Small turning shops want lathes that run two shifts with nobody at the door. They need a floor-mounted six-axis robot arm with a double gripper, which takes out the finished part and loads the next blank in one visit. The client is a specialist robot maker that sells through automation dealers. Dealers' fitters bolt the arm down, wire it to the maker's control cabinet and service it with hand tools. They must be able to open the foot's connections while these stay wired. Forward of the elbow, no hose or lead may hang where a lathe door can catch it.

The maker machines castings and shafts and cuts straight gears. It cannot grind tooth flanks, and pays at most €80,000 for any one tool.

| Target or limit | Value |
|---|---|
| Volume | 1,500 a year |
| Load at the tool face, gripper included | 20 kg |
| Turned parts | two, up to 5 kg each |
| Wrist moments: roll, bend, turn | 44, 44, 22 N·m |
| Reach, waist axis to wrist centre | 1,811 mm |
| Axis speeds, waist to tool | 195, 175, 180, 360, 360, 550 °/s |
| Waist travel | a full turn |
| Tool travel with hoses | bend 90°, turn 180°, each way |
| Door gap that wrist and forearm enter | 200 mm |
| Hose and lead bundle to the tool face | 35 mm |
| Mass with gripper | at most 300 kg |
| Floor plate | four M16 on a 300 mm square |
| Supply | 400 V, 1 kW on average; air at 6 bar |
| Protection | IP54 |
| Current or air fails | arm and parts stay held |
| Between overhauls | 20,000 h |
| Cost to make, without cabinet | €16,000 |

---

**What 20 kg at 1.8 m asks**

The 44 N·m limit puts the load's centre 44/196 = 0.224 m from the bend axis. With the arm stretched level, that load alone puts 196 × 1.885 = 370 N·m on the shoulder. The links add an estimated 720 N·m.

I split the reach into a 150 mm shoulder offset, a 790 mm lower arm and a forearm 835 mm long, set 250 mm above the elbow axis: 150 + 790 + √(835² + 250²) = 1,811.6 mm. The 250 mm rise leaves room for the elbow motor under a straight, hollow forearm shaft.

**Keeping the door gap clear**

| Choice | Alternative | Why it loses | Taken |
|---|---|---|---|
| Tool hoses | Loop outside the wrist | A 90° bend 100 mm from the axis needs 157 mm of slack, which hangs in the door | Hollow forearm and wrist |
| Bend motor | On the bend axis | A head about 100 wide plus a 142 mm motor makes 242 mm, over the 200 mm gap | Both wrist motors in the forearm |
| Waist drive | Solid reducer, cables outside | A full turn wraps the cables round the base | Hollow reducer, motor beside it |
| Base, turret, lower arm | Aluminium | Dearer, and less stiff at the same section; 300 kg allows iron | Cast iron |
| Forearm | Die casting | A die this size exceeds the tool limit, and the closed rooms need a core | Cored sand casting |

Wrist and forearm come to 174 mm across.

**Six drives**

Motors run to 5,000 rpm. The waist has no weight to lift. Swinging an estimated 190 kg·m² to full speed in 0.4 s takes 190 × 3.4/0.4 = 1,620 N·m, under its 2,450 N·m peak.

| Axis | Needed, N·m | Motor × ratio × efficiency | Rated, N·m | Speed available / asked, °/s |
|---|---|---|---|---|
| J1 waist | 1,620 peak | 12 × 132.3 × 0.8 = 1,270 | 980 rated, 2,450 peak | 227 / 195 |
| J2 shoulder | 1,090 held | 12 × 156 × 0.8 = 1,498 | 1,490 | 192 / 175 |
| J3 elbow | about 400 held | 6 × 141 × 0.8 = 677 | 600 | 213 / 180 |
| J4 roll | 44 | 1.2 × 72 × 0.65 = 56 | 56 | 417 / 360 |
| J5 bend | 71 | 1.8 × 72 × 0.6 = 78 | 77 | 417 / 360 |
| J6 turn | 22 | 1.8 × 49.8 × 0.6 = 54 | 39 | 602 / 550 |

J5 also bears the torque that passes through it to J6: 44 + 22 × 47/39 = 71 N·m.

J1 to J3 use bought cycloidal reducers, whose own main bearings carry the links. The lower arm is an iron box about 157 × 90 mm with 8 mm walls. J2's 3,700 N·m peak bends its narrow length to about 25 MPa (section modulus 147,000 mm³).

**A wrist with a hole through it**

J4 to J6 each have a 2:1 spur pair and a hypoid set, whose pinion lies across the face of its ring gear. J4's ring leaves its middle free for the hoses, and J5's for the drive to J6. A bevel pair of 47 and 39 teeth turns the hollow flange. The maker hobs the spur gears. Hypoid and bevel sets are bought as lapped pairs, because their flanks need finishing that it cannot do.

The J4 shaft runs in two angular-contact bearings with load centres 133 mm apart. The tool load alone gives the front one 196 × 0.962/0.133 = 1.4 kN at rest. J5 has a crossed-roller bearing of 100 × 125 mm, rated 18 kN. At an estimated 7.2 kN it lasts (18/7.2)^(10/3) = 21 million turns, or 23,000 h at 15 rpm.

The flange's 50 mm bore leaves no room for the centring recess of ISO 9409-1's 63 mm pattern, so the tool has a pattern of its own: six M5 screws on a 63 mm circle, centred on the flange's rim.

**Pieces at 1,500 a year**

| Pieces | Material | Process and what it asks |
|---|---|---|
| Base, turret, lower arm | Cast iron | Sand cast; 3 mm stock on machined faces, 1.5° draft |
| Elbow casing, forearm, wrist castings and lids | A356 | Sand cast; the forearm's core needs windows, which plates then close |
| Two motor hoods | ABS | Injection moulded; 3 mm wall, one pull direction |
| Covers and brackets | S235 | Laser cut, mostly bent; no tool to buy |
| Shafts, hub, flange, stops | C45 | Turned; running seats ground |
| Spur gears | 16MnCr5 | Hobbed, case hardened; only seats ground |
| Motor plate, J4 cap | 6061-T6 | Milled; turned |
| Gripper fingers | C45 | Investment cast, sole machined |
| Gaskets | NBR | Die cut |

**Holding on without power**

Every motor has a spring-applied brake. The brakes also hold the arm while the lathe cuts, which keeps mean power down. Each gripper has a detented valve, check valves and a 600 N spring. At a friction of 0.15 the spring holds 90 N against a 5 kg part's 49 N at rest. A full-speed waist swing pulls 5 × 3.4² × 1.98 = 114 N, so there the shut-in air must hold too. The tool weighs about 7 kg, so two parts bring it to 17 kg.

J2 and J3 have hard stops. J3's is a steel peg on an iron lug, without a buffer; its force in a full-speed overrun must be worked out before release. J1 travels 370° and has no fixed one; two M12 holes take a stop block where a cell needs less.

**Cables that turn with the arm**

The main harness rises through a 60 mm pipe on the waist axis and twists over 399 mm between its ties. Sleeved loops pass the shoulder and elbow. The wrist motors' leads cross J4 as two loose turns round the hose pipe, so they bend and do not twist. Air runs in a hose from the foot to the elbow.

**Building and opening it**

Turret, lower arm, elbow, forearm and wrist are built on the bench, where the gears of J4 to J6 are shimmed. The stand then joins them from the base out, followed by the main harness, covers and tool. The forearm is screwed on from the J4 shaft's dry bore, so it comes off with the gearbox shut. A spare harness loop in the base lets the connector plate draw out, still wired. Plate, covers, oil and grease plugs open with hex keys.

One M10 eyebolt bears 230 kg, too little for an arm of about 277 kg, and a fitter may forget to add a second. So the works fit two, with their rings in line: with slings at up to 45° they bear 2 × 170 = 340 kg.

**Check against the brief**

| Target | Verdict |
|---|---|
| 1,500 a year | Met by choice of process; no piece needs a die-casting tool. The turret hood's mould is still to be quoted against the €80,000 limit |
| 20 kg; two 5 kg parts | Met on drive torque; about 17 kg carried |
| Wrist moments | Roll and turn met: 56 and 39 N·m. Bend not shown: 77 N·m (71 needed) rests on an assumed efficiency of 0.6, to be measured before release |
| Reach | Met: 1,811 mm |
| Speeds | Met for each axis alone; missed when J5 and J6 turn against each other, as they share the J6 motor's speed. With J5 at 360°/s, J6 keeps (30,000 − 360 × 60)/49.8 = 169°/s: is that enough for the client? |
| Full waist turn | Met: 370° |
| Tool travel | Not shown: the controller allows 110° and 270° with the gripper's own hoses, but their twist with J4's, 270° + 200° over 980 mm, is to be tested, as is a full 35 mm bundle |
| Door gap | Met with the wrist straight: 174 mm, and under 180 mm at any roll; the gripper is 308 mm over its fingers and must enter edgewise |
| No hanging hoses forward of the elbow | To be tested: beside the wrist the hoses run open on the left for about 250 mm, and may bulge when it bends; if so, they need a guard |
| 35 mm bundle | Met: 42 mm at the tightest place, beside the wrist housing |
| 300 kg | Not shown: the budget is 258 kg, but the castings may bring it to about 277 kg, too near the limit for an estimate; to be weighed |
| Floor plate | Met: four 18 mm holes on a 300 mm square |
| 400 V, 6 bar | Met: 400 V motors, 6 bar grippers |
| 1 kW average | To be tested |
| IP54 | To be tested |
| Held without current or air | To be tested |
| 20,000 h | To be tested; the harness is renewed at overhaul |
| Wired access | Met: the plate draws out 200 mm |
| €16,000 | Not costed; iron castings, cut sheet and bought gear sets serve it |

Weak spots, all still open:
- The harness twists 185° each way, which is hard on it, and the leads that cross J4 bend tightly near their inner tie. Both must last 20,000 h in a flexing test, or be given more length.
- The J2 buffer is for an overrun at about half speed, and even that may bend its post, which is then renewed. The front stop meets only the end of its sleeve and takes less. The controller must prevent a full-speed overrun. It can fail, so the buffer, its post and both J2 stops must be sized to halt the loaded arm from 175°/s, at four times the energy of half speed; this may cost some J2 travel. That need is missed. Still to be worked out are the energy, with the motor's rotor counted, and the buffer's stroke, and from these the force on the post, its seat and both stops.
- Wrist play is an estimated 3 arcmin at J5 and 6 at J6: 0.15 mm at the grippers' axis and up to 0.15 + 0.27 = 0.42 mm at the finger tips. Can the client's chucks take that?

The model below doesn't have the stronger J2 stops, and I won't release the arm without them, nor before the client has answered on the J6 speed and the wrist play.

design.py (build123d, millimetres) builds the pieces and their assembly, and ends with product, the parts list, where each made piece names the folder of its shop programs. Its other words: bodies: what moves as one, the first standing still; joins: how the copies of a body hold; joints: a tree, each at 0 in the pose drawn; couples: gears, screws, belts and cables; order: each copy with the way it comes from, and how far; show: about six seconds of the product at work; stands: false if it is held, hung or bolted down; mounted: what a wall, door or bench holds; yearly: how many are made in a year; spec: the ratings, loads, sizes and flows of such a product; drives: what moves each axis; tools: tool points with their payload; harnesses: wires and cables with their ends, holds and runs, cut to length; tolerances: datums, sizes and fits that matter, by piece. Part 1 of 5:

FILE: design.py
"""Six-axis industrial robot with a hollow wrist: 20 kg payload, 1811 mm reach, with a double gripper.

Each link has a frame on its own axis: x forward along the forearm, y to the robot's left, z up along the
lower arm. A casting is its outer body, less its core, less the list of cuts that the machine shop takes.
"""

import itertools
import math
from dataclasses import dataclass, replace
from functools import cache

from build123d import *


# ---------------------------------------------------------------- axes
SHOULDER_X, SHOULDER_Z = 150, 525
ARM_LENGTH = 790
ELBOW_RISE = 250
WRIST_X = 835
FLANGE_X = 100

POSE = {"J1": 0, "J2": -34, "J3": -75, "J4": 0, "J5": 110, "J6": 6}
LIMITS = {"J1": (-185, 185), "J2": (-100, 160), "J3": (-90, 190), "J4": (-200, 200), "J5": (-180, 180), "J6": (-450, 450)}

BASE = Location()
TURRET = Rot(0, 0, POSE["J1"])
ARM = TURRET * Pos(SHOULDER_X, 0, SHOULDER_Z) * Rot(0, POSE["J2"], 0)
ELBOW = ARM * Pos(0, 0, ARM_LENGTH) * Rot(0, -POSE["J3"], 0)
FOREARM = ELBOW * Pos(0, 0, ELBOW_RISE) * Rot(POSE["J4"], 0, 0)
HEAD = FOREARM * Pos(WRIST_X, 0, 0) * Rot(0, -POSE["J5"], 0)
FLANGE = HEAD * Rot(POSE["J6"], 0, 0)

# ---------------------------------------------------------------- shop sizes
X, Y, Z = Vector(1, 0, 0), Vector(0, 1, 0), Vector(0, 0, 1)
STOCK = 3  # on the machined faces of castings
DRAFT = 1.5
PLAY, WIDE_PLAY = 0.04, 0.1  # off each pilot and keyed shaft; off those over 140 across
LEAD_IN = 0.5
SMALL_GRIP, LARGE_GRIP = 0.01, 0.04  # interference of ground seats: small or light ones, and tight ones from 90 across
SHIM, FOIL = 0.5, 0.46  # shim rings, and the holed shims under gears: each the middle one of a set, chosen at assembly
NIP, PINCH = 0.2, 0.03  # a retainer stands off its housing, and so bears on the outer ring; a shim is chosen to pinch the inner ring
KEEPER_NIP = 0.05  # the same for a keeper plate
THIN, SHEET, PLATE, THICK_PLATE, HEAVY_PLATE = 1.52, 2.28, 3.04, 4.76, 6.35  # 16, 13 and 11 gauge, 3/16 and 1/4 inch
GASKET, GASKET_GAP = 1, 0.8
CORD, GROOVE_DEPTH, GROOVE_WIDTH = 2, 1.6, 2.7  # O-rings, ISO 3601
HOOD_WALL, SPRUE_D, DIMPLE_D = 3, 4, 18
HOOD_GAP, HOOD_LAND, HOOD_HOLE, HOOD_WASHER = 1, 18, 7.5, (12, 1)  # a hood clears its cast collar, bears only on a land under each screw, and floats in its holes
PITCH = {3: 0.5, 4: 0.7, 5: 0.8, 6: 1, 8: 1.25, 10: 1.5, 12: 1.75, 16: 2}  # ISO 261
PLUG_PITCH, PLUG_LENGTH, SMALL_PLUG_LENGTH = {8: 1, 12: 1.5, 16: 1.5}, 12, 8  # DIN 908
TAP_DRILL = {3: 2.5, 4: 3.3, 5: 4.2, 6: 5, 8: 6.8, 10: 8.5, 12: 10.2, 16: 14}
CLEARANCE = {3: 3.4, 4: 4.5, 5: 5.5, 6: 6.6, 8: 9, 10: 11, 12: 13.5, 16: 18}  # ISO 273
COUNTERBORE = {3: 6.2, 4: 8, 5: 10, 6: 11, 8: 15, 10: 18, 12: 20, 16: 26}
CAP_HEAD = {3: (5.5, 2.5), 4: (7, 3), 5: (8.5, 4), 6: (10, 5), 8: (13, 6), 10: (16, 8), 12: (18, 10), 16: (24, 14)}  # ISO 4762: head, key
BUTTON_HEAD = {4: (7.6, 2.2, 2.5), 5: (9.5, 2.75, 3)}  # ISO 7380: head, height, key
WASHER = {4: (15, 1.2), 6: (22, 2), 8: (30, 2.5)}  # captive washers: diameter, thickness
ADD, CUT, KEEP = Mode.ADD, Mode.SUBTRACT, Mode.INTERSECT


# ---------------------------------------------------------------- sketches and features
def at_x(x):
    """The sketch plane (y, z) at x."""
    return Plane.YZ.offset(x)


def at_y(y):
    """The sketch plane (x, z) at y; it looks toward -y."""
    return Plane.XZ.offset(-y)


def at_z(z):
    """The sketch plane (x, y) at z."""
    return Plane.XY.offset(z)


def frame(origin, z_dir, y_dir):
    return Location(Plane(origin, x_dir=y_dir.cross(z_dir), z_dir=z_dir))


def slope(degrees):
    return math.tan(math.radians(degrees))


def polar(radius, angles, centre=(0, 0)):
    return [(centre[0] + radius * math.cos(math.radians(a)), centre[1] + radius * math.sin(math.radians(a))) for a in angles]


def circle_of(count, radius, first=0, centre=(0, 0)):
    return polar(radius, [first + 360 * k / count for k in range(count)], centre)


def grid(us, vs):
    return [(u, v) for u in us for v in vs]


def oblong(u0, u1, v0, v1, radius=0):
    return [(u0, v0, radius), (u1, v0, radius), (u1, v1, radius), (u0, v1, radius)]


def mirror_v(half):
    """A closed outline from its upper half, given from right to left."""
    return half + [(c[0], -c[1], *c[2:]) for c in reversed(half) if c[1]]


def mirror_u(half):
    """A closed outline from its right half, given from the bottom up."""
    return half + [(-c[0], *c[1:]) for c in reversed(half) if c[0]]


def octagon(half_u, half_v, flat, radius, v=0):
    return mirror_u([(flat, v - half_v, radius), (half_u, v - flat, radius), (half_u, v + flat, radius), (flat, v + half_v, radius)])


def turns(corners):
    """For each corner (u, v, radius): its point, the ways in and out, its radius and its turn (left is positive)."""
    points = [Vector(c[0], c[1]) for c in corners]
    for k, corner in enumerate(corners):
        way_in, way_out = (points[k] - points[k - 1]).normalized(), (points[(k + 1) % len(points)] - points[k]).normalized()
        yield points[k], way_in, way_out, corner[2] if len(corner) > 2 else 0, math.atan2(way_in.cross(way_out).Z, way_in.dot(way_out))


def inset(corners, by, keep_radii=False):
    """An anticlockwise outline, moved inward."""
    moved = []
    for point, way_in, way_out, radius, turn in turns(corners):
        spot = point + Z.cross(way_in + way_out).normalized() * (by / math.cos(turn / 2))
        moved.append((spot.X, spot.Y, radius if keep_radii or not radius else max(radius - by * math.copysign(1, turn), 1)))
    return moved


def sketch(plane, corners):
    """The face inside an outline of lines and corner radii."""
    ends, edges = [], []
    for point, way_in, way_out, radius, turn in turns(corners):
        reach = radius * math.tan(abs(turn) / 2)
        middle = point + (way_out - way_in).normalized() * (radius / math.cos(turn / 2) - radius) if radius else None
        ends.append((point - way_in * reach, middle, point + way_out * reach))
    for k, (start, middle, end) in enumerate(ends):
        if (start - ends[k - 1][2]).length > 1e-6:
            edges.append(Edge.make_line(ends[k - 1][2], start))
        if middle is not None:
            edges.append(Edge.make_three_point_arc(start, middle, end))
    return plane * Face(Wire(edges))


def skin(sections, blends=None, mode=ADD):
    """A loft through (plane, outline) sections; blends gives the radius that rounds it at a section."""
    with BuildPart() as lofted:
        loft([sketch(*section) for section in sections], ruled=True)
        for index, radius in (blends or {}).items():
            plane = sections[index][0]
            fillet([e for e in lofted.edges() if all(abs(plane.to_local_coords(e @ t).Z) < 1e-3 for t in (0, 0.5, 1))], radius)
    add(lofted.part, mode=mode)


def drafted(at, corners, root, *tips, edge=0, mode=ADD):
    """A boss or pocket that has its outline at root and narrows toward one tip, or toward two on either side."""
    levels = sorted((root, *tips))
    sections = [(at(level), inset(corners, abs(level - root) * slope(DRAFT))) for level in levels]
    skin(sections, {levels.index(tip): edge for tip in tips if edge}, mode)


def blend(radius):
    """The casting radius along the edges that the last feature has made."""
    fillet(edges(Select.NEW), radius)


def round_creases(part, radius, least=20):
    """Rounds every edge at which the faces meet at more than least degrees."""
    normals = {}
    for face in part.faces():
        for edge in face.edges():
            normals.setdefault(edge, []).append(face.normal_at(edge @ 0.5))
    fillet([edge for edge, pair in normals.items() if pair[0].get_angle(pair[-1]) > least], radius)


def spun(axis, corners, centre=(0, 0, 0), mode=ADD):
    """Revolves an outline of (radius, place along the axis, corner radius)."""
    across = Plane((0, 0, 0), z_dir=axis).x_dir
    revolve(sketch(Plane(centre, x_dir=across, z_dir=across.cross(axis)), corners), Axis(centre, axis), mode=mode)


def rod(axis, d, start, end, centre=(0, 0, 0), mode=ADD):
    spun(axis, oblong(0, d / 2, start, end), centre, mode)


def spots(plane, points, out):
    """Places on a face, each with the way that a tool or a screw comes from."""
    return [(plane.from_local_coords(tuple(point)), out) for point in points]


def standing(point, out):
    return Location(Plane(point, z_dir=out))


@dataclass
class Turned:
    """A stepped round body. outside and inside run along the axis: place, diameter, place, ..., place."""

    axis: Vector
    outside: tuple
    inside: tuple = ()
    centre: tuple = (0, 0, 0)
    edge: float = LEAD_IN

    def profile(self):
        """Its half section as (radius, place), with a chamfer on each outer corner."""
        def stairs(row):
            return [(row[k] / 2, row[k + side]) for k in range(1, len(row), 2) for side in (-1, 1)]

        points = []
        for point, way_in, way_out, _, turn in turns(stairs(self.outside) + stairs(self.inside or (self.outside[0], 0, self.outside[-1]))[::-1]):
            points += [point - way_in * self.edge, point + way_out * self.edge] if turn > 0 and point.X > 0 else [point]
        return [(point.X, point.Y) for point in points]

    def revolve(self):
        spun(self.axis, self.profile(), self.centre)


@dataclass
class Holes:
    """Drilled holes, depth below their spots and through what stands above them."""

    spots: list
    d: float
    depth: float
    above: float = 0
    tap: int = 0
    thread: float = 0
    fine_pitch: float = 0
    flat: bool = False
    reamed: bool = False

    def cutters(self):
        radius, top = self.d / 2, self.above + 0.01
        wall = [(radius, -self.thread), (self.tap / 2, -self.thread), (self.tap / 2, top)] if self.tap else [(radius, top)]
        with BuildPart() as drill:
            spun(Z, [(0, -self.depth - (0 if self.flat else radius * slope(31))), (radius, -self.depth), *wall, (0, top)])
        return [standing(*spot) * drill.part for spot in self.spots]


def tapped(places, size, thread, above=0, depth=0, fine_pitch=0):
    return Holes(places, size - fine_pitch if fine_pitch else TAP_DRILL[size], depth or thread + 2 * PITCH[size], above, size, thread, fine_pitch)


@dataclass
class Bore:
    """A round seat or face, from its floor outward; cored is the hole that the casting already has."""

    floor: tuple
    out: Vector
    d: float
    height: float
    cored: float = 0
    fit: bool = False  # H7, with a lead-in

    def cutters(self):
        radius, top = self.d / 2, self.height
        mouth = [(radius, top - LEAD_IN), (radius + LEAD_IN, top)] if self.fit else [(radius, top)]
        with BuildPart() as bore:
            spun(self.out, [(0, 0), (radius, 0), *mouth, (0, top)], self.floor)
        return [bore.part]


@dataclass
class Facing:
    """A flat that is milled in straight passes: all between the limits in x, y and z comes off."""

    limits: tuple
    out: Vector
    along: Vector

    def cutters(self):
        return Pocket(at_z(self.limits[4]), oblong(*self.limits[:4]), Z, self.limits[5] - self.limits[4]).cutters()


@dataclass
class Pocket:
    floor: Plane
    corners: list
    out: Vector
    height: float

    def cutters(self):
        with BuildPart() as pocket:
            extrude(sketch(self.floor, self.corners), self.height, self.out)
        return [pocket.part]


def machine(cuts):
    add([cutter for feature in cuts for cutter in feature.cutters()], mode=CUT)


@dataclass
class Bolts:
    """A pattern of screws. Its spots lie where the thread begins; grip is what the heads clamp, sink what stands above their seats."""

    size: int
    length: float
    spots: list
    grip: float = 0
    sink: float = 0
    head: str = "cap"

    def seats(self):
        return [(point + out * self.grip, out) for point, out in self.spots]

    def thread(self):
        return math.ceil(2 * (self.length - self.grip + 1.5 * PITCH[self.size])) / 2

    def spot_faces(self, d=0):
        return Holes(self.seats(), d or COUNTERBORE[self.size], 0, self.sink, flat=True)

    def clear(self):
        return [self.spot_faces()] * bool(self.sink) + [Holes(self.seats(), CLEARANCE[self.size], self.grip + 0.5)]

    def clear_from_joint(self, beyond=0.5):
        """The clearance holes, drilled from the face that is clamped."""
        return Holes([(point, -out) for point, out in self.spots], CLEARANCE[self.size], self.grip + beyond)

    def fine_pitch(self):
        return PLUG_PITCH[self.size] if self.head == "plug" else 0

    def tapped(self, depth=0):
        return tapped(self.spots, self.size, self.thread(), depth=depth, fine_pitch=self.fine_pitch())

    def holes_in(self, plane, d=0):
        """The same holes as (u, v, d) of a sheet."""
        return [(*tuple(plane.to_local_coords(point))[:2], d or CLEARANCE[self.size]) for point, _ in self.spots]


@dataclass
class Dowels:
    """Pins to ISO 2338 that stand half in each piece; out points away from the piece that they are pressed into."""

    d: int
    length: int
    spots: list
    diamond: bool = False  # beside a reducer's pilot a pin sets the angle only, so its head is relieved toward the axis

    def seats(self):
        return [(point - out * (self.length / 2), out) for point, out in self.spots]

    def holes(self, side=1):
        return Holes([(point, out * side) for point, out in self.spots], self.d, self.length / 2 + 1.5, reamed=True)


@dataclass
class Panel:
    """A flat of a sheet-metal piece: outline, holes (u, v, d), windows, and flanges (from, to, angle, Panel).

    A flange's own u runs along its bend from the middle, its v away from the bend; the inner radius is one thickness.
    """

    corners: list
    holes: tuple = ()
    windows: tuple = ()
    flanges: tuple = ()


@dataclass
class Sheet:
    plane: Plane
    thickness: float
    panel: Panel
    radius: float = 0  # inside the bends, where it is more than the thickness

    def fold(self):
        plane, t, panel, radius = self.plane, self.thickness, self.panel, self.radius or self.thickness
        with BuildSketch(plane) as flat:
            add(sketch(Plane.XY, panel.corners))
            for u, v, d in panel.holes:
                with Locations((u, v)):
                    Circle(d / 2, mode=CUT)
            for window in panel.windows:
                add(sketch(Plane.XY, window), mode=CUT)
        extrude(flat.sketch, t, plane.z_dir)
        for start, end, angle, flange in panel.flanges:
            a, b = plane.from_local_coords(start), plane.from_local_coords(end)
            edge = Plane((a + b) / 2, x_dir=a - b, z_dir=plane.z_dir)
            hinge = Axis(edge.origin + plane.z_dir * (t + radius if angle > 0 else -radius), edge.x_dir * math.copysign(1, angle))
            revolve(Face(Wire.make_polygon([a, b, b + plane.z_dir * t, a + plane.z_dir * t])), hinge, abs(angle))
            origin = hinge.position + (edge.origin - hinge.position).rotate(Axis((0, 0, 0), hinge.direction), abs(angle))
            up = plane.z_dir.rotate(Axis((0, 0, 0), hinge.direction), abs(angle))
            Sheet(Plane(origin, x_dir=edge.x_dir, z_dir=up), t, flange, radius).fold()


def holed_ring(plane, thickness, bore, outside, *patterns):
    """A flat ring with clearance holes for patterns of screws."""
    radius = outside / 2
    return Sheet(plane, thickness, Panel(oblong(-radius, radius, -radius, radius, radius), [(0, 0, bore), *(hole for bolts in patterns for hole in bolts.holes_in(plane))]))


def tie_slots(u, v, bridge, along_v=True, width=3):
    """Two slots for a cable tie, with a bridge between them under the cable."""
    offsets = (-bridge / 2 - width, bridge / 2)
    return [oblong(u + k, u + k + width, v - 3.5, v + 3.5, 1) if along_v else oblong(u - 3.5, u + 3.5, v + k, v + k + width, 1) for k in offsets]


# The spur gears are hobbed and case hardened; their seats are ground but not their flanks
@dataclass
class Teeth:
    """Involute spur teeth about z, 20 degrees; one tooth points along +x."""

    module: float
    count: int
    start: float
    end: float

    def tip_d(self):
        return self.module * (self.count + 2)

    def backlash(self):
        return 0.05 * self.module

    def cut(self):
        pitch = self.module * self.count / 2
        base, root, beyond = pitch * math.cos(math.radians(20)), pitch - 1.25 * self.module, pitch + 1.1 * self.module

        def flank(radius):
            roll = math.acos(min(base / radius, 1))
            angle = (math.pi * self.module / 2 + self.backlash()) / (2 * pitch) + math.tan(roll) - roll - slope(20) + math.radians(20)
            return radius * math.cos(angle), radius * math.sin(angle)

        foot = max(base, root)
        upper = [flank(foot + (beyond - foot) * (k / 4) ** 2) for k in range(5)]
        side = [Edge.make_line(flank(root), upper[0])] if root < base else []
        side.append(Edge.make_spline([Vector(point) for point in upper]))
        gap = [*side, *(edge.mirror(Plane.XZ) for edge in side), *(Edge.make_line((x, y), (x, -y)) for x, y in (flank(root), upper[-1]))]
        with BuildPart() as cutter:
            extrude(at_z(self.start) * Face(Wire(gap)), self.end - self.start, Z)
        with PolarLocations(0, self.count, 180 / self.count):
            add(cutter.part, mode=CUT)


# The bevel and hypoid gears come from a gear maker as matched sets, case hardened, ground and lapped, and are shimmed to this backlash
LAPPED_BACKLASH = 0.02
BEVEL_ADDENDUM, BEVEL_DEDENDUM = 0.85, 1.05  # in modules
HYPOID_D, HYPOID_DEPTH, HYPOID_CLEARANCE = 19.6, 2.6, 0.3  # the pinion's head, and the working depth of its tooth
HYPOID_FLANKS = {-1: 30, 1: 10}  # pressure angles toward the shank and toward the tip
RING_TIP, RING_ROOT = HYPOID_D / 2 - HYPOID_DEPTH, HYPOID_D / 2 + HYPOID_CLEARANCE  # from the pinion's axis


@dataclass
class Bevel:
    """Straight bevel teeth, 20 degrees. The pitch cone opens from the plane's origin along its z; one gap lies toward its x."""

    plane: Plane
    module: float
    count: int
    mate: int

    def point(self, rise, share=1):
        """(radius, place) at the heel, so many modules over the pitch cone; a share under 1 lies toward the apex."""
        cone = math.atan2(self.count, self.mate)
        return share * self.module * (self.count / 2 + rise * math.cos(cone)), share * self.module * (self.mate / 2 - rise * math.sin(cone))

    def cut(self):
        back_cone = self.count / 2 * math.hypot(self.count, self.mate) / self.mate

        def flank(rise, side):
            roll = math.acos(back_cone * math.cos(math.radians(20)) / (back_cone + rise))
            angle = (math.pi + LAPPED_BACKLASH / self.module) / (4 * back_cone) + math.tan(roll) - roll - slope(20) + math.radians(20)
            radius, place = self.point((back_cone + rise) * math.cos(angle) - back_cone)
            return Vector(radius, side * self.module * (back_cone + rise) * math.sin(angle), place)

        cut_gaps(self.plane, self.count, [[[flank(rise, side) * share for rise in (-BEVEL_DEDENDUM, 0, 1)] for side in (-1, 1)] for share in (0.8, 1.05)])


@dataclass
class Hypoid:
    """A high-ratio hypoid set: a pinion of one tooth, wound like a worm, lies across the face of its ring gear.

    The plane holds the pinion's axis, along its x and at offset from the ring's; the ring lies toward its z.
    """

    plane: Plane
    count: int
    offset: float
    inner: float
    outer: float
    lead: float

    def hand(self):
        return math.copysign(1, self.offset)

    def flank(self, side, radius):
        """How far a flank of the pinion's tooth lies from the tooth's middle."""
        return side * (self.lead / 4 + ((HYPOID_D - HYPOID_DEPTH) / 2 - radius) * slope(HYPOID_FLANKS[side]))

    def cut_ring(self):
        def flank(side, radius, depth):
            wound = (math.sqrt(radius**2 - self.offset**2) + self.flank(side, depth) + side * LAPPED_BACKLASH / 2) / self.lead
            return Vector(radius, 0, depth).rotate(Axis.Z, 180 - math.degrees(math.asin(self.offset / radius)) - self.hand() * 360 * wound / self.count)

        radii = [self.inner - 1 + (self.outer - self.inner + 2) * k / 4 for k in range(5)]
        cut_gaps(self.plane, self.count, [[[flank(side, radius, depth) for radius in radii] for side in HYPOID_FLANKS] for depth in (RING_TIP - 0.1, RING_ROOT)])

    def cut_pinion(self, place, end, ring_turn):
        """Winds the groove up to end along the plane's x; place is the ring's frame before it is turned."""
        root = RING_TIP - HYPOID_CLEARANCE
        start = -math.sqrt(self.outer**2 - (abs(self.offset) - root) ** 2) - self.lead / 3
        groove = [(self.flank(side, radius) - side * self.lead / 2, radius) for side, radius in ((1, root), (-1, root), (-1, RING_ROOT), (1, RING_ROOT))]
        with BuildPart() as cutter:
            sweep(sketch(at_y(0), groove), Rot(0, 90, 180) * Edge.make_helix(self.lead, self.lead, root, lefthand=self.offset < 0), is_frenet=True)
        phase = Rot(self.hand() * 360 * (start / self.lead + 0.5) + self.count * ring_turn, 0, 0)
        for k in range(math.ceil((end - start) / self.lead + 0.4)):
            add(place * self.plane.location * Pos(start + k * self.lead, self.offset) * phase * cutter.part, mode=CUT)


def cut_gaps(plane, count, sections):
    """Cuts a tooth gap all round a plane's z; the gap is lofted between two sections, each given by points on its two flanks."""
    with BuildPart() as cutter:
        loft([Face(Wire([*map(Edge.make_spline, flanks), *(Edge.make_line(flanks[0][k], flanks[1][k]) for k in (0, -1))])) for flanks in sections], ruled=True)
    add([plane.location * Rot(0, 0, 360 * k / count) * cutter.part for k in range(count)], mode=CUT)


KEYS = {11: (4, 1.1), 12: (4, 1.8), 24: (8, 3.3)}  # DIN 6885-1, and the shallow DIN 6885-2 on 11, by shaft: width, depth in the hub


def keyway(d, start, end):
    width, depth = KEYS[d]
    extrude(sketch(at_z(start), oblong(0, d / 2 + depth, -width / 2, width / 2)), end - start, Z, mode=CUT)


def fitted_key(d, start, end):
    """The key that a bought shaft comes with."""
    width, depth = KEYS[d]
    extrude(sketch(at_z(start), oblong(d / 2 - 1, d / 2 + depth - 0.2, (PLAY - width) / 2, (width - PLAY) / 2)), end - start, Z)


@dataclass
class ORing:
    """An O-ring in a face groove, squeezed by a fifth; out points from that face to the piece that squeezes it."""

    bore: float
    at: tuple
    out: Vector

    def cutters(self):
        radius = (self.bore + CORD) / 2
        with BuildPart() as groove:
            spun(self.out, oblong(radius - GROOVE_WIDTH / 2, radius + GROOVE_WIDTH / 2, -GROOVE_DEPTH, 0), self.at)
        return [groove.part]

    def recess(self):
        """The step that takes it where a pilot or a bearing is the groove's inner wall."""
        return Bore(Vector(self.at) - self.out * GROOVE_DEPTH, self.out, self.bore + 2 * GROOVE_WIDTH, GROOVE_DEPTH, cored=self.bore)

    def place(self):
        return standing(Vector(self.at) - self.out * (GROOVE_DEPTH / 2), self.out)


# ---------------------------------------------------------------- standard parts
@cache
def make_screw(size, length, head):
    """Socket screws: cap (ISO 4762), button (ISO 7380), either with a captive washer (washer, hood), or sealing plug (DIN 908)."""
    radius, tip = size / 2, min(0.12 * size, 0.6)
    d, key = CAP_HEAD[size]
    if head == "button":
        d, top, key = BUTTON_HEAD[size]
        outline = [(d / 2, 0), (d / 2, 0.2 * top), (0.33 * d, top, 0.9 * top)]
    elif head == "hood":
        (d, dome, key), (washer, thick) = BUTTON_HEAD[size], HOOD_WASHER
        top = thick + dome
        outline = [(washer / 2, 0), (washer / 2, thick), (d / 2, thick), (d / 2, thick + 0.2 * dome), (0.33 * d, top, 0.9 * dome)]
    elif head == "plug":
        top, key = 3, size / 2
        outline = [(radius + 2.5, 0), (radius + 2.5, top, 0.6)]
    elif head == "washer":
        washer, thick = WASHER[size]
        top = thick + size
        outline = [(washer / 2, 0), (washer / 2, thick), (d / 2, thick), (d / 2, top)]
    else:
        top = size
        outline = [(d / 2, 0), (d / 2, 0.9 * top), (d / 2 - 0.09 * top, top)]
    with BuildPart() as screw:
        spun(Z, [(0, -length), (radius - tip, -length), (radius, tip - length), (radius, 0), *outline, (0, top)])
        with BuildSketch(at_z(top)):
            RegularPolygon(key / 2, 6, major_radius=False)
        extrude(amount=-0.55 * top, mode=CUT)
    return screw.part


@cache
def make_dowel(d, length):
    with BuildPart() as dowel:
        Turned(Z, (0, d, length), edge=0.3).revolve()
    return dowel.part


DIAMOND_LAND, DIAMOND_PRESS = 1.6, 0.02  # the shank is p6


@cache
def make_diamond_pin(d, length):
    with BuildPart() as pin:
        Turned(Z, (0, d + DIAMOND_PRESS, length / 2, d - PLAY, length), edge=0.3).revolve()
        with BuildSketch(at_z(length / 2)):
            Circle(d)
            Polygon((0.3 * d, 0), (DIAMOND_LAND / 2, d / 2), (-DIAMOND_LAND / 2, d / 2), (-0.3 * d, 0), (-DIAMOND_LAND / 2, -d / 2), (DIAMOND_LAND / 2, -d / 2), mode=CUT)
        extrude(amount=length / 2, mode=CUT)
    return pin.part


@cache
def make_o_ring(bore):
    with BuildPart() as ring:
        Torus((bore + CORD) / 2, CORD / 2)
    return ring.part


@cache
def make_shim(bore, outside):
    with BuildPart() as shim:
        spun(Z, oblong((bore + WIDE_PLAY) / 2, outside / 2, 0, SHIM))
    return shim.part


@cache
def make_inner_ring(bore, outside, width):
    with BuildPart() as ring:
        Turned(Z, (0, bore + 0.42 * (outside - bore), width), (0, bore, width), edge=0.3).revolve()
    return ring.part


@cache
def make_outer_ring(bore, outside, width):
    """The outer ring with its rolling elements, which stand back from both faces."""
    race, land = bore + 0.42 * (outside - bore) + 0.06, bore + 0.68 * (outside - bore)
    with BuildPart() as ring:
        Turned(Z, (0, outside, width), (0, land, 0.8, race, width - 0.8, land, width), edge=0.3).revolve()
    return ring.part


def tapered_race(bore, outside, width, gap=0):
    """The line that the rollers of a tapered bearing run on, as (radius, place); it widens toward +z."""
    return [((bore + share * (outside - bore) + gap) / 2, place) for share, place in ((0.25, 0.8), (0.5, width - 0.8))]


@cache
def make_cone(bore, outside, width):
    small, large = tapered_race(bore, outside, width)
    with BuildPart() as ring:
        spun(Z, [(bore / 2, 0, 0.6), (small[0], 0), small, large, (large[0], width), (bore / 2, width, 0.6)])
    return ring.part


@cache
def make_cup(bore, outside, width):
    """The outer ring of a tapered bearing, with the rollers."""
    (small, large), land = tapered_race(bore, outside, width, 0.02), (bore + 0.72 * (outside - bore)) / 2
    with BuildPart() as ring:
        spun(Z, [(land, 0), (outside / 2, 0, 0.6), (outside / 2, width, 0.6), (land, width), (land, large[1]), large, small, (land, small[1])])
    return ring.part


@cache
def make_needle_bearing(bore, outside, width):
    """A drawn cup with its needles, which run on the shaft itself."""
    with BuildPart() as cup:
        Turned(Z, (0, outside + 2 * SMALL_GRIP, width), (0, bore + 1, 1.5, bore + PLAY, width - 1.5, bore + 1, width), edge=0.2).revolve()
    return cup.part


@cache
def make_lip_seal(bore, outside, width):
    """A radial shaft seal: case, web and lip. The case is 0.2 larger than its seat, the lip 0.5 smaller than its shaft."""
    shaft, seat, wall = (bore - 0.5) / 2, (outside + 0.2) / 2, (outside - bore) / 8
    with BuildPart() as seal:
        spun(Z, [(shaft + wall / 2, 0), (seat, 0), (seat, width), (seat - wall, width), (seat - wall, width / 3), (shaft + 1.5 * wall, width / 3), (shaft + wall, 0.9 * width), (shaft, 0.9 * width), (shaft, 0.7 * width)])
    return seal.part


# ---------------------------------------------------------------- servo motors: flange on z = 0, shaft up, sockets toward +y
@dataclass(frozen=True)
class Motor:
    square: float
    flat: float
    pilot: float
    bolt_circle: float
    flange: float
    shaft: int
    shaft_start: float
    shaft_end: float
    end_thread: int
    stator: float
    brake: float
    encoder: float
    plugs: tuple  # power and encoder
    flange_thread: int = 0  # a flange that is screwed from the shaft's side

    def large(self):
        return self.square > 100

    def sealed(self):
        return self.plugs[0] in ROUND_SOCKETS

    def corners(self, place):
        plane = Plane(place)
        return spots(plane, circle_of(4, self.bolt_circle / 2, 45), -plane.z_dir)

    def o_ring(self):
        return ORing(self.pilot + 2, (0, 0, 0), Z)

    def sockets(self):
        """The mouths of the power and the encoder socket, and the way that their plugs come out."""
        back = -self.stator - self.brake
        x, y, mouth = (14, 80, back + 26) if self.large() else (8, 41, back + 20) if self.sealed() else (10, 23, back - 3)
        return [(x, y, mouth), (-x, y, mouth)], Z if self.sealed() else -Z


ROUND_SOCKETS = {"M23 6": 26, "M17 7": 22, "M12 power 6": 14, "M12 8": 16, "M8 8": 10}  # IP67 when mated: diameter
LARGE_MOTOR = Motor(130, 26, 110, 145, 14, 24, 8, 50, 8, 135, 60, 32, ("M23 6", "M12 8"))  # J1 and J2
ELBOW_MOTOR = Motor(130, 26, 110, 145, 14, 24, 8, 50, 8, 82, 48, 32, ("M17 7", "M12 8"))  # J3
J4_MOTOR = Motor(60, 14, 50, 70, 10, 11, 4, 30, 4, 66, 30, 26, ("M12 power 6", "M8 8"))
WRIST_MOTOR = replace(J4_MOTOR, stator=86, plugs=("Micro-Fit 2x3", "Nano-Fit 2x4"), flange_thread=5)  # J5 and J6, in the sealed forearm


@cache
def make_motor_stator(motor):
    half, journal = motor.square / 2, motor.shaft + 6
    with BuildPart() as stator:
        with BuildSketch():
            RectangleRounded(motor.square, motor.square, 20 if motor.large() else 4)
        extrude(amount=-motor.flange)
        extrude(sketch(Plane.XY, octagon(half, half, motor.flat, 4)), motor.stator, -Z)
        Turned(Z, (-1, motor.pilot - PLAY, motor.shaft_start * 0.7)).revolve()
        rod(Z, journal + 0.06, -motor.stator, motor.shaft_start, mode=CUT)
        rod(Z, half + 5, 6 - motor.stator, -motor.flange, mode=CUT)
        with BuildSketch():
            with PolarLocations(motor.bolt_circle / 2, 4, 45):
                Circle((motor.flange_thread or CLEARANCE[8 if motor.large() else 4]) / 2)
        extrude(amount=-motor.flange, mode=CUT)
        machine([motor.o_ring()])
    return stator.part


@cache
def make_motor_rotor(motor):
    journal, tail = motor.shaft + 6, -motor.stator - motor.brake - 8
    with BuildPart() as rotor:
        Turned(Z, (tail, journal, -motor.stator - 12, motor.square * 0.7, -motor.stator - 8, journal, 6.5 - motor.stator, motor.square / 2 + 4, -motor.flange - 0.5, journal, motor.shaft_start, motor.shaft - PLAY, motor.shaft_end)).revolve()
        fitted_key(motor.shaft, motor.shaft_start + 3, motor.shaft_end - 2)
        rod(Z, motor.end_thread, motor.shaft_end - 3 * motor.end_thread, motor.shaft_end, mode=CUT)
    return rotor.part


@cache
def make_motor_brake(motor):
    """The spring-applied brake round the rotor's disc; its housing carries both sockets."""
    half, back = motor.square / 2, -motor.stator - motor.brake
    with BuildPart() as brake:
        extrude(sketch(at_z(back), octagon(half, half, motor.flat, 4)), motor.brake, Z)
        rod(Z, motor.shaft + 7, back, -motor.stator, mode=CUT)
        rod(Z, motor.square * 0.7 + 2, -motor.stator - 12.3, -motor.stator - 7.7, mode=CUT)
        for (x, y, mouth), plug in zip(motor.sockets()[0], motor.plugs):
            if motor.sealed():
                d = ROUND_SOCKETS[plug]
                extrude(sketch(at_z(back + 2), oblong(x - d / 2 + 2, x + d / 2 - 2, half - 1, y)), 16, Z)
                rod(Z, d, back + 1, mouth, (x, y, 0))
            else:
                extrude(sketch(at_z(mouth), oblong(x - 7, x + 7, y - 5, y + 5, 1)), back - mouth, Z)
    return brake.part


@cache
def make_motor_encoder(motor):
    back, half = -motor.stator - motor.brake, 44 if motor.large() else 17
    with BuildPart() as encoder:
        drafted(at_z, octagon(half, half, half * 0.45, 5), back, back - motor.encoder, edge=3)
        rod(Z, motor.shaft + 7, back - 9, back, mode=CUT)
    return encoder.part


# ---------------------------------------------------------------- base
FOOT, FOOT_THICK, FOOT_BOLTS, FOOT_PAD = 343, 20, 300, 28
BASE_TOP, BASE_DECK = 245, 220
BASE_WALL = [(169, -STOCK), (165, 130, 300), (155, 236, 8), (108, 238, 4), (106, BASE_TOP + STOCK)]
BASE_ROOM = [(157, -STOCK), (154, 130, 300), (146, 223, 10), (96, 223, 4), (90, BASE_DECK - STOCK)]
PANEL_X = -147
PANEL_SEAT = PANEL_X + GASKET_GAP
PANEL_BOX, PANEL_BOX_TOP = oblong(-190, -40, -132, 132, 14), 208
PANEL_WINDOW = oblong(-99, 99, 50, 186, 10)
PIPE_D, PIPE_SEAT, PIPE_BORE, PIPE_TUBE, PIPE_RIM = 70, 72, 60.3, 76.2, 385
J1_PILOT = 110

J1_CARRIER_BOLTS = Bolts(12, 45, spots(at_z(BASE_TOP), circle_of(9, 76), -Z), BASE_TOP - BASE_DECK)
BASE_DOWEL = Dowels(10, 20, spots(at_z(BASE_TOP), polar(76, [20]), Z), diamond=True)
PANEL_BOLTS = Bolts(5, 12, spots(at_x(PANEL_SEAT), grid((-109, 109), (42, 118, 194)), -X), THICK_PLATE + GASKET_GAP)
EARTH_BOLT = Bolts(6, 10, spots(at_z(BASE_DECK), polar(80, [140]), -Z), head="washer")  # on a bare, machined face
# J1's grease goes in over the connector plate, along a rib of the deck and up through the reducer, and comes out at the turret's plugs
GREASE_WAY_Z, GREASE_WAY_R, GREASE_WAY_D = 230, 49, 8
BASE_PLUG = Bolts(12, PLUG_LENGTH, spots(at_x(PANEL_SEAT), [(0, GREASE_WAY_Z)], -X), head="plug")
FOOT_SPOTS = spots(at_z(FOOT_PAD), grid((-FOOT_BOLTS / 2, FOOT_BOLTS / 2), (-FOOT_BOLTS / 2, FOOT_BOLTS / 2)), Z)  # four M16 floor bolts
# J1 turns more than a full circle, and so has no fixed stop. Where a cell needs less, a stop block goes on these two holes and its dog on a transport boss of the turret
J1_STOP_X = 139
J1_STOP_SPOTS = spots(at_z(235), grid([J1_STOP_X], (-20, 20)), Z)
PANEL_FACING = Facing((PANEL_SEAT - STOCK, PANEL_SEAT, -136, 136, FOOT_PAD + 3, BASE_TOP), -X, Y)
BASE_CUTS = [
    Facing((-175, 175, -175, 175, -STOCK - 1, 0), -Z, X),
    Holes(FOOT_SPOTS, 32, 0, 2.5, flat=True),
    Holes(FOOT_SPOTS, CLEARANCE[16], FOOT_PAD + 0.5, flat=True),
    Bore((0, 0, BASE_DECK), -Z, 190, STOCK, cored=62),
    Bore((0, 0, BASE_TOP), Z, 224, STOCK + 1, cored=62),
    Bore((0, 0, BASE_TOP - 5), Z, J1_PILOT, 5, cored=62, fit=True),
    Bore((0, 0, BASE_DECK - 1), Z, PIPE_SEAT, BASE_TOP - BASE_DECK - 4, cored=62, fit=True),
    J1_CARRIER_BOLTS.clear_from_joint(),
    BASE_DOWEL.holes(),
    EARTH_BOLT.tapped(),
    Holes(J1_STOP_SPOTS, COUNTERBORE[12], 0, 3.5, flat=True),
    tapped(J1_STOP_SPOTS, 12, 20),
    PANEL_FACING,
    PANEL_BOLTS.tapped(),
    BASE_PLUG.tapped(depth=-PANEL_SEAT - GREASE_WAY_R),
    Holes(spots(at_z(BASE_TOP - 5), [(-GREASE_WAY_R, 0)], Z), GREASE_WAY_D, BASE_TOP - 5 - GREASE_WAY_Z),
]


@cache
def base_body():
    half = FOOT / 2
    with BuildPart() as body:
        spun(Z, [(0, -STOCK), *BASE_WALL, (0, BASE_TOP + STOCK)])
        drafted(at_z, PANEL_BOX, -STOCK, PANEL_BOX_TOP, edge=10)
        blend(8)
        drafted(at_z, oblong(-152, -100, -14, 14, 4), GREASE_WAY_Z, 241, edge=3)
        extrude(sketch(at_y(0), oblong(-200, PANEL_SEAT - 2, -10, 250)), 200, both=True, mode=CUT)
        drafted(at_z, oblong(-half, half, -half, half, 22), -STOCK, FOOT_THICK, edge=3)
        with BuildPart(mode=Mode.PRIVATE) as pad:
            drafted(at_z, [(half - 4, 50, 8), (half - 4, half - 4, 18), (50, half - 4, 8)], 10, FOOT_PAD + 2, edge=3)
        with PolarLocations(0, 4):
            add(pad.part)
    return body.part


@cache
def base_core():
    with BuildPart() as core:
        spun(Z, [(0, -40), (BASE_ROOM[0][0], -40), *BASE_ROOM, (32, BASE_DECK - STOCK), (32, 290), (0, 290)])
        extrude(sketch(at_z(-50), oblong(-200, PANEL_X + 14, -200, 200)), 300, Z, mode=CUT)
        drafted(at_z, oblong(PANEL_X + 16, -50, -120, 120, 12), -40, PANEL_BOX_TOP - 12, edge=5)
        extrude(sketch(at_x(PANEL_X - 12), PANEL_WINDOW), 50, X)
        extrude(sketch(at_z(202), oblong(J1_STOP_X - 13, 170, -33, 33, 12)), 30, Z, mode=CUT)
        extrude(sketch(at_x(-140), oblong(-12, 12, BASE_DECK - STOCK + 0.5, BASE_TOP, 5)), 54, X, mode=CUT)
    return core.part


def make_base():
    with BuildPart() as base:
        add(base_body())
        add(base_core(), mode=CUT)
        machine(BASE_CUTS)
    return base.part


# The pipe is pressed into the base, and keeps the harness out of the J1 gears
CABLE_PIPE = Turned(Z, (BASE_DECK - 5, 75.5, BASE_DECK, PIPE_SEAT + 0.06, BASE_TOP - 5, PIPE_D - PLAY, PIPE_RIM), (BASE_DECK - 5, PIPE_BORE, PIPE_RIM))


def make_cable_pipe():
    with BuildPart() as pipe:
        CABLE_PIPE.revolve()
    return pipe.part


# Connector plate, as (y, z): heavy-duty sockets of size 16B and 6B, battery case, air inlet
PANEL_FACE = PANEL_X - THICK_PLATE
POWER_SOCKET, SIGNAL_SOCKET, BATTERY, AIR_INLET = (70, 135), (10, 135), (-62, 140), (86, 66)
SIZE_16B, SIZE_6B = (86, 103), (52, 70)  # length of the cut-out, which is 35 wide, and between the screws, which stand 32 apart
SOCKETS, SOCKET_BACK = {POWER_SOCKET: SIZE_16B, SIGNAL_SOCKET: SIZE_6B}, 12
BATTERY_CASE_HOLES, BATTERY_LID_HOLES = [(-34, -34), (34, 34)], [(-34, 34), (34, -34)]
BATTERY_SIZE, BATTERY_FLANGE, BATTERY_DEPTH = 60, 82, 44
CELL_D, CELL_LENGTH, CELLS = 26.2, 50, grid((-14, 14), (-14, 14))  # IEC LR14
SHELF_Z = 54
SOCKET_BOLTS = Bolts(4, 8, spots(at_x(PANEL_FACE), [(y + u, z + v) for (y, z), (_, span) in SOCKETS.items() for u, v in grid((-16, 16), (-span / 2, span / 2))], -X), 4)
BATTERY_CASE_BOLTS = Bolts(4, 8, spots(at_x(PANEL_FACE), [(BATTERY[0] - u, BATTERY[1] + v) for u, v in BATTERY_CASE_HOLES], -X), 4)
BATTERY_LID_BOLTS = Bolts(4, 16, spots(at_x(PANEL_FACE), [(BATTERY[0] - u, BATTERY[1] + v) for u, v in BATTERY_LID_HOLES], -X), 12)
SHELF_BOLTS = Bolts(4, 8, spots(at_x(PANEL_X), grid((-72, -16, 40), [SHELF_Z + 2 * PLATE + 14]), X), PLATE)
CONNECTOR_PLATE = Sheet(at_x(PANEL_FACE), THICK_PLATE, Panel(
    oblong(-118, 118, 33, 203, 6),
    [*PANEL_BOLTS.holes_in(at_x(0)), (*AIR_INLET, 10.2)],
    [*[oblong(y - 17.5, y + 17.5, z - length / 2, z + length / 2, 2) for (y, z), (length, _) in SOCKETS.items()], oblong(BATTERY[0] - 30.3, BATTERY[0] + 30.3, BATTERY[1] - 30.3, BATTERY[1] + 30.3, 10)],
))
CONNECTOR_PLATE_CUTS = [tapped(bolts.spots, bolts.size, THICK_PLATE + 2) for bolts in (SOCKET_BOLTS, BATTERY_CASE_BOLTS, BATTERY_LID_BOLTS, SHELF_BOLTS)]
PANEL_GASKET = Sheet(at_x(PANEL_X - (GASKET - GASKET_GAP) / 2), GASKET, Panel(CONNECTOR_PLATE.panel.corners, PANEL_BOLTS.holes_in(at_x(0)), [PANEL_WINDOW]))


def make_panel_gasket():
    with BuildPart() as gasket:
        PANEL_GASKET.fold()
    return gasket.part


def make_connector_plate():
    with BuildPart() as plate:
        CONNECTOR_PLATE.fold()
        machine(CONNECTOR_PLATE_CUTS)
    return plate.part


def make_panel_socket(length, span):
    half = length / 2
    with BuildPart() as socket:
        with BuildSketch():
            RectangleRounded(43, span + 10, 4)
            with GridLocations(32, span, 2, 2):
                Circle(CLEARANCE[4] / 2, mode=CUT)
        extrude(amount=4)
        extrude(sketch(at_z(4), oblong(-20, 20, -half - 4, half + 4, 5)), 25, Z)
        extrude(sketch(at_z(14), oblong(-17, 17, -half, half, 3)), 15, Z, mode=CUT)
        extrude(sketch(Plane.XY, oblong(-17, 17, 0.5 - half, half - 0.5, 2)), SOCKET_BACK, -Z)
        extrude(sketch(at_y(0), [(20, 14), (27, 18), (27, 40), (24, 40), (24, 22), (20, 20)]), 24, both=True)  # locking lever
    return socket.part


def make_battery_case():
    with BuildPart() as case:
        with BuildSketch():
            RectangleRounded(BATTERY_FLANGE, BATTERY_FLANGE, 5)
            with Locations(BATTERY_CASE_HOLES + BATTERY_LID_HOLES):
                Circle(CLEARANCE[4] / 2, mode=CUT)
        extrude(amount=9)
        for hole in BATTERY_CASE_HOLES:
            rod(Z, COUNTERBORE[4], BATTERY_CASE_BOLTS.grip, 9, (*hole, 0), CUT)
        with BuildSketch():
            RectangleRounded(BATTERY_SIZE, BATTERY_SIZE, 10)
        extrude(amount=-BATTERY_DEPTH)
        with BuildSketch(at_z(9)):
            with Locations(CELLS):
                Circle(CELL_D / 2 + 0.2)
        extrude(amount=-CELL_LENGTH, mode=CUT)
    return case.part


def make_battery_lid():
    with BuildPart() as lid:
        with BuildSketch(at_z(9)):
            RectangleRounded(BATTERY_FLANGE, BATTERY_FLANGE, 5)
            with Locations(BATTERY_LID_HOLES):
                Circle(CLEARANCE[4] / 2, mode=CUT)
        extrude(amount=3)
    return lid.part


@cache
def make_cell():
    with BuildPart() as cell:
        Turned(Z, (0, CELL_D, CELL_LENGTH - 1.5, 7, CELL_LENGTH)).revolve()
    return cell.part


@cache
def make_air_union():
    """A push-in bulkhead union with an M10 thread."""
    with BuildPart() as union:
        with BuildSketch():
            RegularPolygon(8.5, 6, major_radius=False)
        extrude(amount=6)
        Turned(Z, (-12, 10, 1, 13, 18)).revolve()
        rod(Z, 4, -12, 18, mode=CUT)
    return union.part


# The shelf behind the plate carries the harness's first tie and the encoder board. It is earthed, and brass spacers join the cables' screens to it
BOARD_SIZE, BOARD_THICK, BOARD_AT, SPACER = (116, 56), 1.6, (-66, -58), 6
BOARD_HOLES = grid((-53, 53), (-23, 23))
BOARD_PLUGS = {  # place of pin 1, nets
    **{f"J{k + 1}": ((18 * (k % 3) - 4, 21 - 14 * (k // 3)), ["+5V", "GND", "VBAT", f"RQ{k + 1}", f"XRQ{k + 1}", "GND", "SCREEN"]) for k in range(6)},
    "J7": ((12, -16), ["+5V_IN", "GND", *[f"{line}{k}" for k in range(1, 7) for line in ("RQ", "XRQ")], "BAT_OK", "GND"]),
    "J8": ((-22, -20), ["BAT+", "GND"]),
}
BOARD_Z = SHELF_Z + PLATE + SPACER
BOARD_POSTS = [(BOARD_AT[0] + u, BOARD_AT[1] + v) for u, v in BOARD_HOLES]
BOARD_BOLTS = Bolts(3, 12, spots(at_z(SHELF_Z + PLATE), BOARD_POSTS, Z), SPACER + BOARD_THICK)
SHELF_EARTH_BOLT = Bolts(4, 6, spots(at_z(SHELF_Z + PLATE), [(-112, 8)], Z), head="washer")
SHELF_TIE, SHELF_EDGE, BUNDLE_R = (34, 42), PANEL_X + 2 * PLATE, 12.5
TWIST_FOOT, TWIST_TOP = 85, 484  # the harness hangs loose on the J1 axis between these heights
BASE_SHELF = Sheet(at_z(SHELF_Z), PLATE, Panel(
    [(SHELF_EDGE, -92), (0, -92, 6), (0, -24, 4), (-24, -24, 6), (-24, 24, 6), (46, 24, 4), (46, 60, 6), (SHELF_EDGE, 60)],
    windows=tie_slots(*SHELF_TIE, 18, along_v=False),
    flanges=[((SHELF_EDGE, 60), (SHELF_EDGE, -92), 90, Panel([(-76, 0), (76, 0), (76, 24, 4), (-76, 24, 4)]))],
))
BASE_SHELF_CUTS = [SHELF_BOLTS.clear_from_joint(), BOARD_BOLTS.tapped(), SHELF_EARTH_BOLT.tapped()]
# The anchor hangs from the base's deck and holds the foot of the J1 twist. A loop of harness lies between it and the shelf,
# so that the connector plate draws right out with its board, still wired
ANCHOR_X, ANCHOR_HALF, ANCHOR_TOP, ANCHOR_FOOT = 53, 11, BASE_DECK - 2 * THICK_PLATE, THICK_PLATE - BUNDLE_R
ANCHOR_BOLTS = Bolts(6, 16, spots(at_z(BASE_DECK), grid([ANCHOR_X], (12, 28)), -Z), THICK_PLATE)
ANCHOR_EDGE = [(ANCHOR_X + side * ANCHOR_HALF, ANCHOR_TOP) for side in (1, -1)]
CABLE_ANCHOR = Sheet(at_y(-BUNDLE_R), THICK_PLATE, Panel(
    [(-20, TWIST_FOOT - 11, 4), (ANCHOR_X + ANCHOR_HALF, TWIST_FOOT - 11, 30), *ANCHOR_EDGE, (ANCHOR_X - ANCHOR_HALF, TWIST_FOOT + 11, 15), (-20, TWIST_FOOT + 11, 4)],
    windows=tie_slots(0, TWIST_FOOT, 16, width=5),
    flanges=[(*ANCHOR_EDGE, -90, Panel(mirror_u([(ANCHOR_HALF, 0), (ANCHOR_HALF, 45, 4)]), [(0, spot.Y - ANCHOR_FOOT, CLEARANCE[6]) for spot, _ in ANCHOR_BOLTS.spots]))],
))
BASE_CUTS.append(ANCHOR_BOLTS.tapped())


def make_cable_anchor():
    with BuildPart() as anchor:
        CABLE_ANCHOR.fold()
    return anchor.part


def make_base_shelf():
    with BuildPart() as shelf:
        BASE_SHELF.fold()
        machine(BASE_SHELF_CUTS)
    return shelf.part


def make_encoder_board():
    with BuildPart() as board:
        with BuildSketch():
            Rectangle(*BOARD_SIZE)
            with Locations(BOARD_HOLES):
                Circle(1.6, mode=CUT)
        extrude(amount=BOARD_THICK)
    return board.part


@cache
def make_board_spacer():
    with BuildPart() as spacer:
        Turned(Z, (0, 6, SPACER), (0, 3.2, SPACER), edge=0.2).revolve()
    return spacer.part


# ---------------------------------------------------------------- J1: hollow cycloidal reducer, centre gear and pinion
TURRET_SOLE, J1_CASE_D, J1_SPIGOT, J1_CARRIER_D, J1_BOLT_R = 308, 250, 204, 190, 115
J1_MOTOR_Z = 400
CENTRE_TEETH, J1_PINION_TEETH = Teeth(2, 90, 337, 353), Teeth(2, 25, 42, 64)
J1_MOTOR_Y = CENTRE_TEETH.module * (CENTRE_TEETH.count + J1_PINION_TEETH.count) / 2
J1_MOTOR = frame((0, J1_MOTOR_Y, J1_MOTOR_Z), -Z, Y)
J1_ROTOR = J1_MOTOR * Rot(0, 0, -90)
CENTRE_BEARING, CENTRE_BEARING_Z = (85, 110, 13), 361
PIPE_SEAL, PIPE_SEAL_Z = (PIPE_D, 90, 10), 376

J1_UPPER_BOLTS = Bolts(10, 55, spots(at_z(TURRET_SOLE), polar(J1_BOLT_R, (150, 170, 190, 210, 250, 270, 290)), Z), 35, sink=20)
J1_LOWER_BOLTS = Bolts(10, 60, spots(at_z(TURRET_SOLE), polar(J1_BOLT_R, (310, 330, 350, 10, 30, 50, 130)), -Z), 44, sink=15)
TURRET_DOWEL = Dowels(10, 20, spots(at_z(TURRET_SOLE), polar(J1_BOLT_R, [230]), -Z), diamond=True)
CENTRE_GEAR_BOLTS = Bolts(6, 25, spots(at_z(CENTRE_TEETH.start), circle_of(6, 62), Z), CENTRE_TEETH.end - CENTRE_TEETH.start)
J1_MOTOR_BOLTS = Bolts(8, 30, LARGE_MOTOR.corners(J1_MOTOR), LARGE_MOTOR.flange)
J1_PINION_BOLT = Bolts(8, 30, spots(Plane(J1_MOTOR).offset(LARGE_MOTOR.shaft_end), [(0, 0)], -Z), J1_PINION_TEETH.end - LARGE_MOTOR.shaft_end, head="washer")
J1_CASE_RING, J1_CARRIER_RING = ORing(209, (0, 0, TURRET_SOLE), Z), ORing(120, (0, 0, BASE_TOP), -Z)  # each inside its circle of screws

def make_j1_reducer_case():
    with BuildPart() as case:
        Turned(Z, (BASE_TOP + 4, J1_CASE_D - 3, BASE_TOP + 12, J1_CASE_D, TURRET_SOLE, J1_SPIGOT - WIDE_PLAY, TURRET_SOLE + 7), (BASE_TOP + 4, J1_CARRIER_D + 0.1, TURRET_SOLE + 7)).revolve()
        machine([J1_UPPER_BOLTS.tapped(), *J1_LOWER_BOLTS.clear(), TURRET_DOWEL.holes(-1), J1_CASE_RING])
    return case.part


def make_j1_reducer_carrier():
    with BuildPart() as carrier:
        Turned(Z, (BASE_TOP - 4, J1_PILOT - PLAY, BASE_TOP, J1_CARRIER_D, 320), (BASE_TOP - 4, PIPE_D + 2, 275, 100.1, 320)).revolve()
        machine([J1_CARRIER_BOLTS.tapped(), BASE_DOWEL.holes(-1), J1_CARRIER_RING])
        machine([Holes(spots(at_z(320), circle_of(3, GREASE_WAY_R, 180), Z), GREASE_WAY_D, 80)])  # the grease's way past cranks and discs
    return carrier.part


def make_j1_reducer_input():
    top = CENTRE_TEETH.start
    with BuildPart() as sun:
        Turned(Z, (275.5, 100, 323, 140, top, 90 - PLAY, top + 3), (275.5, PIPE_D + 4, top + 3)).revolve()
        machine([CENTRE_GEAR_BOLTS.tapped()])
    return sun.part


CENTRE_GEAR = Turned(Z, (CENTRE_TEETH.start, CENTRE_TEETH.tip_d(), CENTRE_TEETH.end, 93, CENTRE_BEARING_Z, CENTRE_BEARING[0] + SMALL_GRIP, 374), (CENTRE_TEETH.start, 90, CENTRE_TEETH.start + 4, PIPE_D + 4, 374))
CENTRE_GEAR_CUTS = CENTRE_GEAR_BOLTS.clear()
J1_PINION = Turned(Z, (LARGE_MOTOR.shaft_start, 42, J1_PINION_TEETH.start, J1_PINION_TEETH.tip_d(), J1_PINION_TEETH.end), (LARGE_MOTOR.shaft_start, LARGE_MOTOR.shaft, J1_PINION_TEETH.end))


def make_centre_gear():
    with BuildPart() as gear:
        CENTRE_GEAR.revolve()
        machine(CENTRE_GEAR_CUTS)
        CENTRE_TEETH.cut()
    return gear.part


def make_j1_pinion():
    with BuildPart() as pinion:
        J1_PINION.revolve()
        keyway(LARGE_MOTOR.shaft, 0, J1_PINION_TEETH.end)
        J1_PINION_TEETH.cut()
    return pinion.part


# ---------------------------------------------------------------- turret and its hood
SHOULDER = (SHOULDER_X, 0, SHOULDER_Z)
BARREL_R, BARREL_FACE, BARREL_END = 128, -90, 45
J2_SPIGOT, J2_MOTOR_Y, J2_MOTOR_ROOM = 196, 25, 171
J2_MOTOR = frame((SHOULDER_X, J2_MOTOR_Y, SHOULDER_Z), -Y, -Z)
DECK, CABLE_SEAT, TURRET_TOP, POST_TOP, POST_BACK, BOOT_SEAT = 355, 357, 392, 466, -86, 78
TURRET_DISC = [(149, TURRET_SOLE - STOCK), (148, 336, 12), (134, DECK, 12), (105.5, DECK, 7), (104, TURRET_TOP, 10), (0, TURRET_TOP)]
BARREL_ROWS = [
    (-70, [(SHOULDER_X + u, v, r) for u, v, r in octagon(123, 123, 51, 120, SHOULDER_Z)]),
    (BARREL_END, [(196, 424, 40), (243, 478, 40), (243, 585, 40), (200, 628, 40), (104, 628, 40), (50, 570, 40), (50, 482, 40), (106, 424, 40)]),
]
PEDESTAL_ROWS = [
    (-84, [(30, TURRET_SOLE - STOCK), (150, TURRET_SOLE - STOCK), (259, 478, 10), (150, 520, 10), (48, 480, 10)]),
    (BARREL_END - 1, [(78, TURRET_SOLE - STOCK), (150, TURRET_SOLE - STOCK), (241, 480, 10), (150, 520, 10), (82, 470, 10)]),
]
TRANSPORT_BOSSES = (-61, 61)
TURRET_BOSSES = [  # outline, foot and top
    (oblong(-168, -100, -104, 52, 10), TURRET_SOLE - STOCK, DECK + 1),  # rear equipment pad
    (oblong(-122, -30, -140, -70, 12), TURRET_SOLE - STOCK, CABLE_SEAT),  # seat of the cable plate
    *[(oblong(x - 19, x + 19, -151, -100, 6), TURRET_SOLE - STOCK, 338) for x in TRANSPORT_BOSSES],
    (oblong(100, 191, -76, -30, 5), TURRET_SOLE - STOCK, 362),  # J2 forward stop: the buffer meets it just past the end of the range
    ([(-91, -82, 8), (-68, -82, 4), (-68, -97, 7), (-25, -97, 8), (-25, -56, 7), (-40, -56, 4), (-40, 42, 8), (-91, 42, 8)], 345, POST_TOP + 2),  # cable post, and the J2 rear stop, which takes the buffer on its flat
    (oblong(-69, 69, 46, 184, 26), TURRET_SOLE - STOCK, J1_MOTOR_Z + STOCK),  # J1 motor tower
    (oblong(134, 169, -62, -26, 6), 600, 654),  # eyebolt bosses
    (oblong(190, 226, -62, -26, 6), 585, 654),
]
EYEBOLT_Z, EYEBOLT_HOLES = 652, [(152, -44), (208, -44)]  # one eyebolt bears 230 kg: the robot is lifted by two
